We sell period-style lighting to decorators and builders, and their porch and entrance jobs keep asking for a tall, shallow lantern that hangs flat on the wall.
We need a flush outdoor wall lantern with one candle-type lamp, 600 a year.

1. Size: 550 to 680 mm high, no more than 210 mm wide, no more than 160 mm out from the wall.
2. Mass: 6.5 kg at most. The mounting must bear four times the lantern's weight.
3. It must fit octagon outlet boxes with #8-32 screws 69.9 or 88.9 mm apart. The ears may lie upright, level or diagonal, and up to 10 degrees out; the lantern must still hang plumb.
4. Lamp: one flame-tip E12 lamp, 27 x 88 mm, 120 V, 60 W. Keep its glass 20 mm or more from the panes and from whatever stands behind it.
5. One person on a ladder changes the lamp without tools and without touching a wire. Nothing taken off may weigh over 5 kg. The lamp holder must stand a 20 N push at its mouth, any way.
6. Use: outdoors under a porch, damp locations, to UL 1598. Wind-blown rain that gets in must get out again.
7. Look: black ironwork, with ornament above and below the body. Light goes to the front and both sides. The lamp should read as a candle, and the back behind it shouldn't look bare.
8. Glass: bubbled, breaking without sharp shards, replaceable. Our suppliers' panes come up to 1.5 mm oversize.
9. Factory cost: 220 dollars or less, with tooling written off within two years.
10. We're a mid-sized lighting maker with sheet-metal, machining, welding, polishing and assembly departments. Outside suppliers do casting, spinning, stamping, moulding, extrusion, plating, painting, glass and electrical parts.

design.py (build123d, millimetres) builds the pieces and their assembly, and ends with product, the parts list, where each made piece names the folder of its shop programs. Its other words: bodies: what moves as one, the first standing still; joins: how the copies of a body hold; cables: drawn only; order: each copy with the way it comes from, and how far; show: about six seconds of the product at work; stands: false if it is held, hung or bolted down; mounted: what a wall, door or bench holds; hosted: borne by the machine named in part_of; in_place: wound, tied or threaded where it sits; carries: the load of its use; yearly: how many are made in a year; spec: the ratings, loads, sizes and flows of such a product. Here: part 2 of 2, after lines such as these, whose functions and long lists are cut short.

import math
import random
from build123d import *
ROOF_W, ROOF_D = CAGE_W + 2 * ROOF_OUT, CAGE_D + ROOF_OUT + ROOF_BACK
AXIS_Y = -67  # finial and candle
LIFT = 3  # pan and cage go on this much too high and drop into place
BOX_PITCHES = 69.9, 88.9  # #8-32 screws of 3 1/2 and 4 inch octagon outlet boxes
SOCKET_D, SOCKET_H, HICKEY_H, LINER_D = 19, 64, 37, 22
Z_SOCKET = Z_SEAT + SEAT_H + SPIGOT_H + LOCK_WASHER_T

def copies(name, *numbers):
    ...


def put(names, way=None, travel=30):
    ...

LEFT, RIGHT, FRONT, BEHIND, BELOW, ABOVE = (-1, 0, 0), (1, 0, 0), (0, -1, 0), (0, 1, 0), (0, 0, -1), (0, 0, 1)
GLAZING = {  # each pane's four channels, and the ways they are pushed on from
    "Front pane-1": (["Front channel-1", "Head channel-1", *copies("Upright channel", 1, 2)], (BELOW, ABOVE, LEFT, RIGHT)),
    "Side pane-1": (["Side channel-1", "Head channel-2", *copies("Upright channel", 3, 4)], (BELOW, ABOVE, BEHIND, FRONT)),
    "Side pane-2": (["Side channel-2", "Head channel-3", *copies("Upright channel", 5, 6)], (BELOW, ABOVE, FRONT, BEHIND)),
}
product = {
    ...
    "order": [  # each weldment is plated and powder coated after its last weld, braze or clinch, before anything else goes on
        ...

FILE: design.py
        {"group": "cage", "steps": [
            put("Cage-1"), put("Floor-1", BELOW), put("Ceiling-1", ABOVE), put("Scroll-1", BELOW), put("Finial stud-1", ABOVE),
            *[put(f"@glazed {pane}", BEHIND, 130) for pane in GLAZING],
            *[{"put": copies("Side retainer", *pair), "path": [[x, 0, 0], [0, 130, 0]]} for pair, x in (((1, 2), 10), ((3, 4), -10))],
            put(copies("Retainer", 1, 2), BEHIND, 130),
            *[put(copies(name, *range(first, first + 6)), way) for name in ("Retainer washer", "Retainer screw") for first, way in ((1, ABOVE), (7, BELOW))],
            put("Roof washer-1", ABOVE), put("@roof", ABOVE), put("O-ring-1", ABOVE), put("Finial-1", ABOVE)]},
        {"group": "reflector", "steps": [put("Reflector-1"), put("Weld stud-2", BEHIND), put("Spacer-1", BEHIND)]},
        {"group": "back", "steps": [
            put("Back pan-1"), put(copies("Weld stud", 1, 3), BEHIND),
            put("Clinch nut-5", RIGHT), put("Clinch nut-6", LEFT), put(copies("Pane stop", 1, 2, 3, 4), BEHIND), put("Boss-1", FRONT), put("Arm-1", FRONT, 40),
            put("@reflector", FRONT), put("Spring washer-2", BEHIND), put("Nut-2", BEHIND),
            put("Collar-1", ABOVE, 40), put("Cup-1", ABOVE), put("Sleeve seat-1", ABOVE), put("Lock washer-1", ABOVE),
            {"put": ["Sleeving-1"], "in_place": "threaded"}, put("Bushing-1", BEHIND),  # drawn in with the leads
            put([f"Socket {part}-1" for part in ("hickey", "body", "contacts", "liner")], ABOVE),  # the leads go on its terminals once it is tight
            *[put(name, BEHIND) for name in ("Clip seat-1", "Lead clip-1", "Clip washer-1", "Nut-3")], put("Candle sleeve-1", ABOVE, 80),
            *[put(name, BEHIND) for name in ("Earth washer-1", "Earth terminal-1", "Spring washer-1", "Nut-1")]]},
        {"group": "mount", "steps": [put("Wall plate-1"), put(copies("Clinch nut", 1, 2), RIGHT), put(copies("Clinch nut", 3, 4), LEFT), put("Clinch nut-7", BEHIND)]},
        put("@mount"), put(copies("Box screw", 1, 2), FRONT), put(copies("Wall screw", 1, 2, 3, 4), FRONT, 40),
        put("Earth terminal-2", FRONT), put("Spring washer-3", FRONT), put("Earth screw-1", FRONT),
        put(copies("Wire nut", 1, 2, 3), ABOVE),  # twisted on, with the back held near the wall, and kept by their wires alone
        {"put": ["@back"], "path": [[0, 0, LIFT], [0, -40, 0]]},
        put(copies("Pan screw", 1, 2), LEFT), put(copies("Pan screw", 3, 4), RIGHT),
        {"put": ["Wall seal-1"], "in_place": "poured"},
        put([f"Bulb {part}-1" for part in ("cap", "glass", "filament")], ABOVE),
        {"put": ["@cage"], "path": [[0, 0, LIFT], [0, -130, 0]]},
        put("Cage screw-1", LEFT), put("Cage screw-2", RIGHT),
    ],
    "show": [{"light": False, "seconds": 1.5}, {"light": True, "seconds": 4.5}],
    "stands": False,
    "mounted": ["Wall plate-1", *copies("Wall screw", 1, 2, 3, 4), *copies("Box screw", 1, 2)],
    "carries": [{"on": ["Roof-1"], "newtons": 170}],  # the mounting's proof load, three more times its weight; in use it carries only itself
    "spec": {"volts": 120, "watts": 60, "size": [ROOF_W, None, 609], "grams": 5670, "mates": [["Wall plate-1", f"PCD {BOX_PITCHES[1]}"]],
             "loads": [{"on": "Socket body-1", "newtons": 20, "way": list(way), "at": [0, AXIS_Y, Z_SOCKET + SOCKET_H]} for way in (FRONT, LEFT)]},  # a lamp change: 1.2 N m on the holder
}
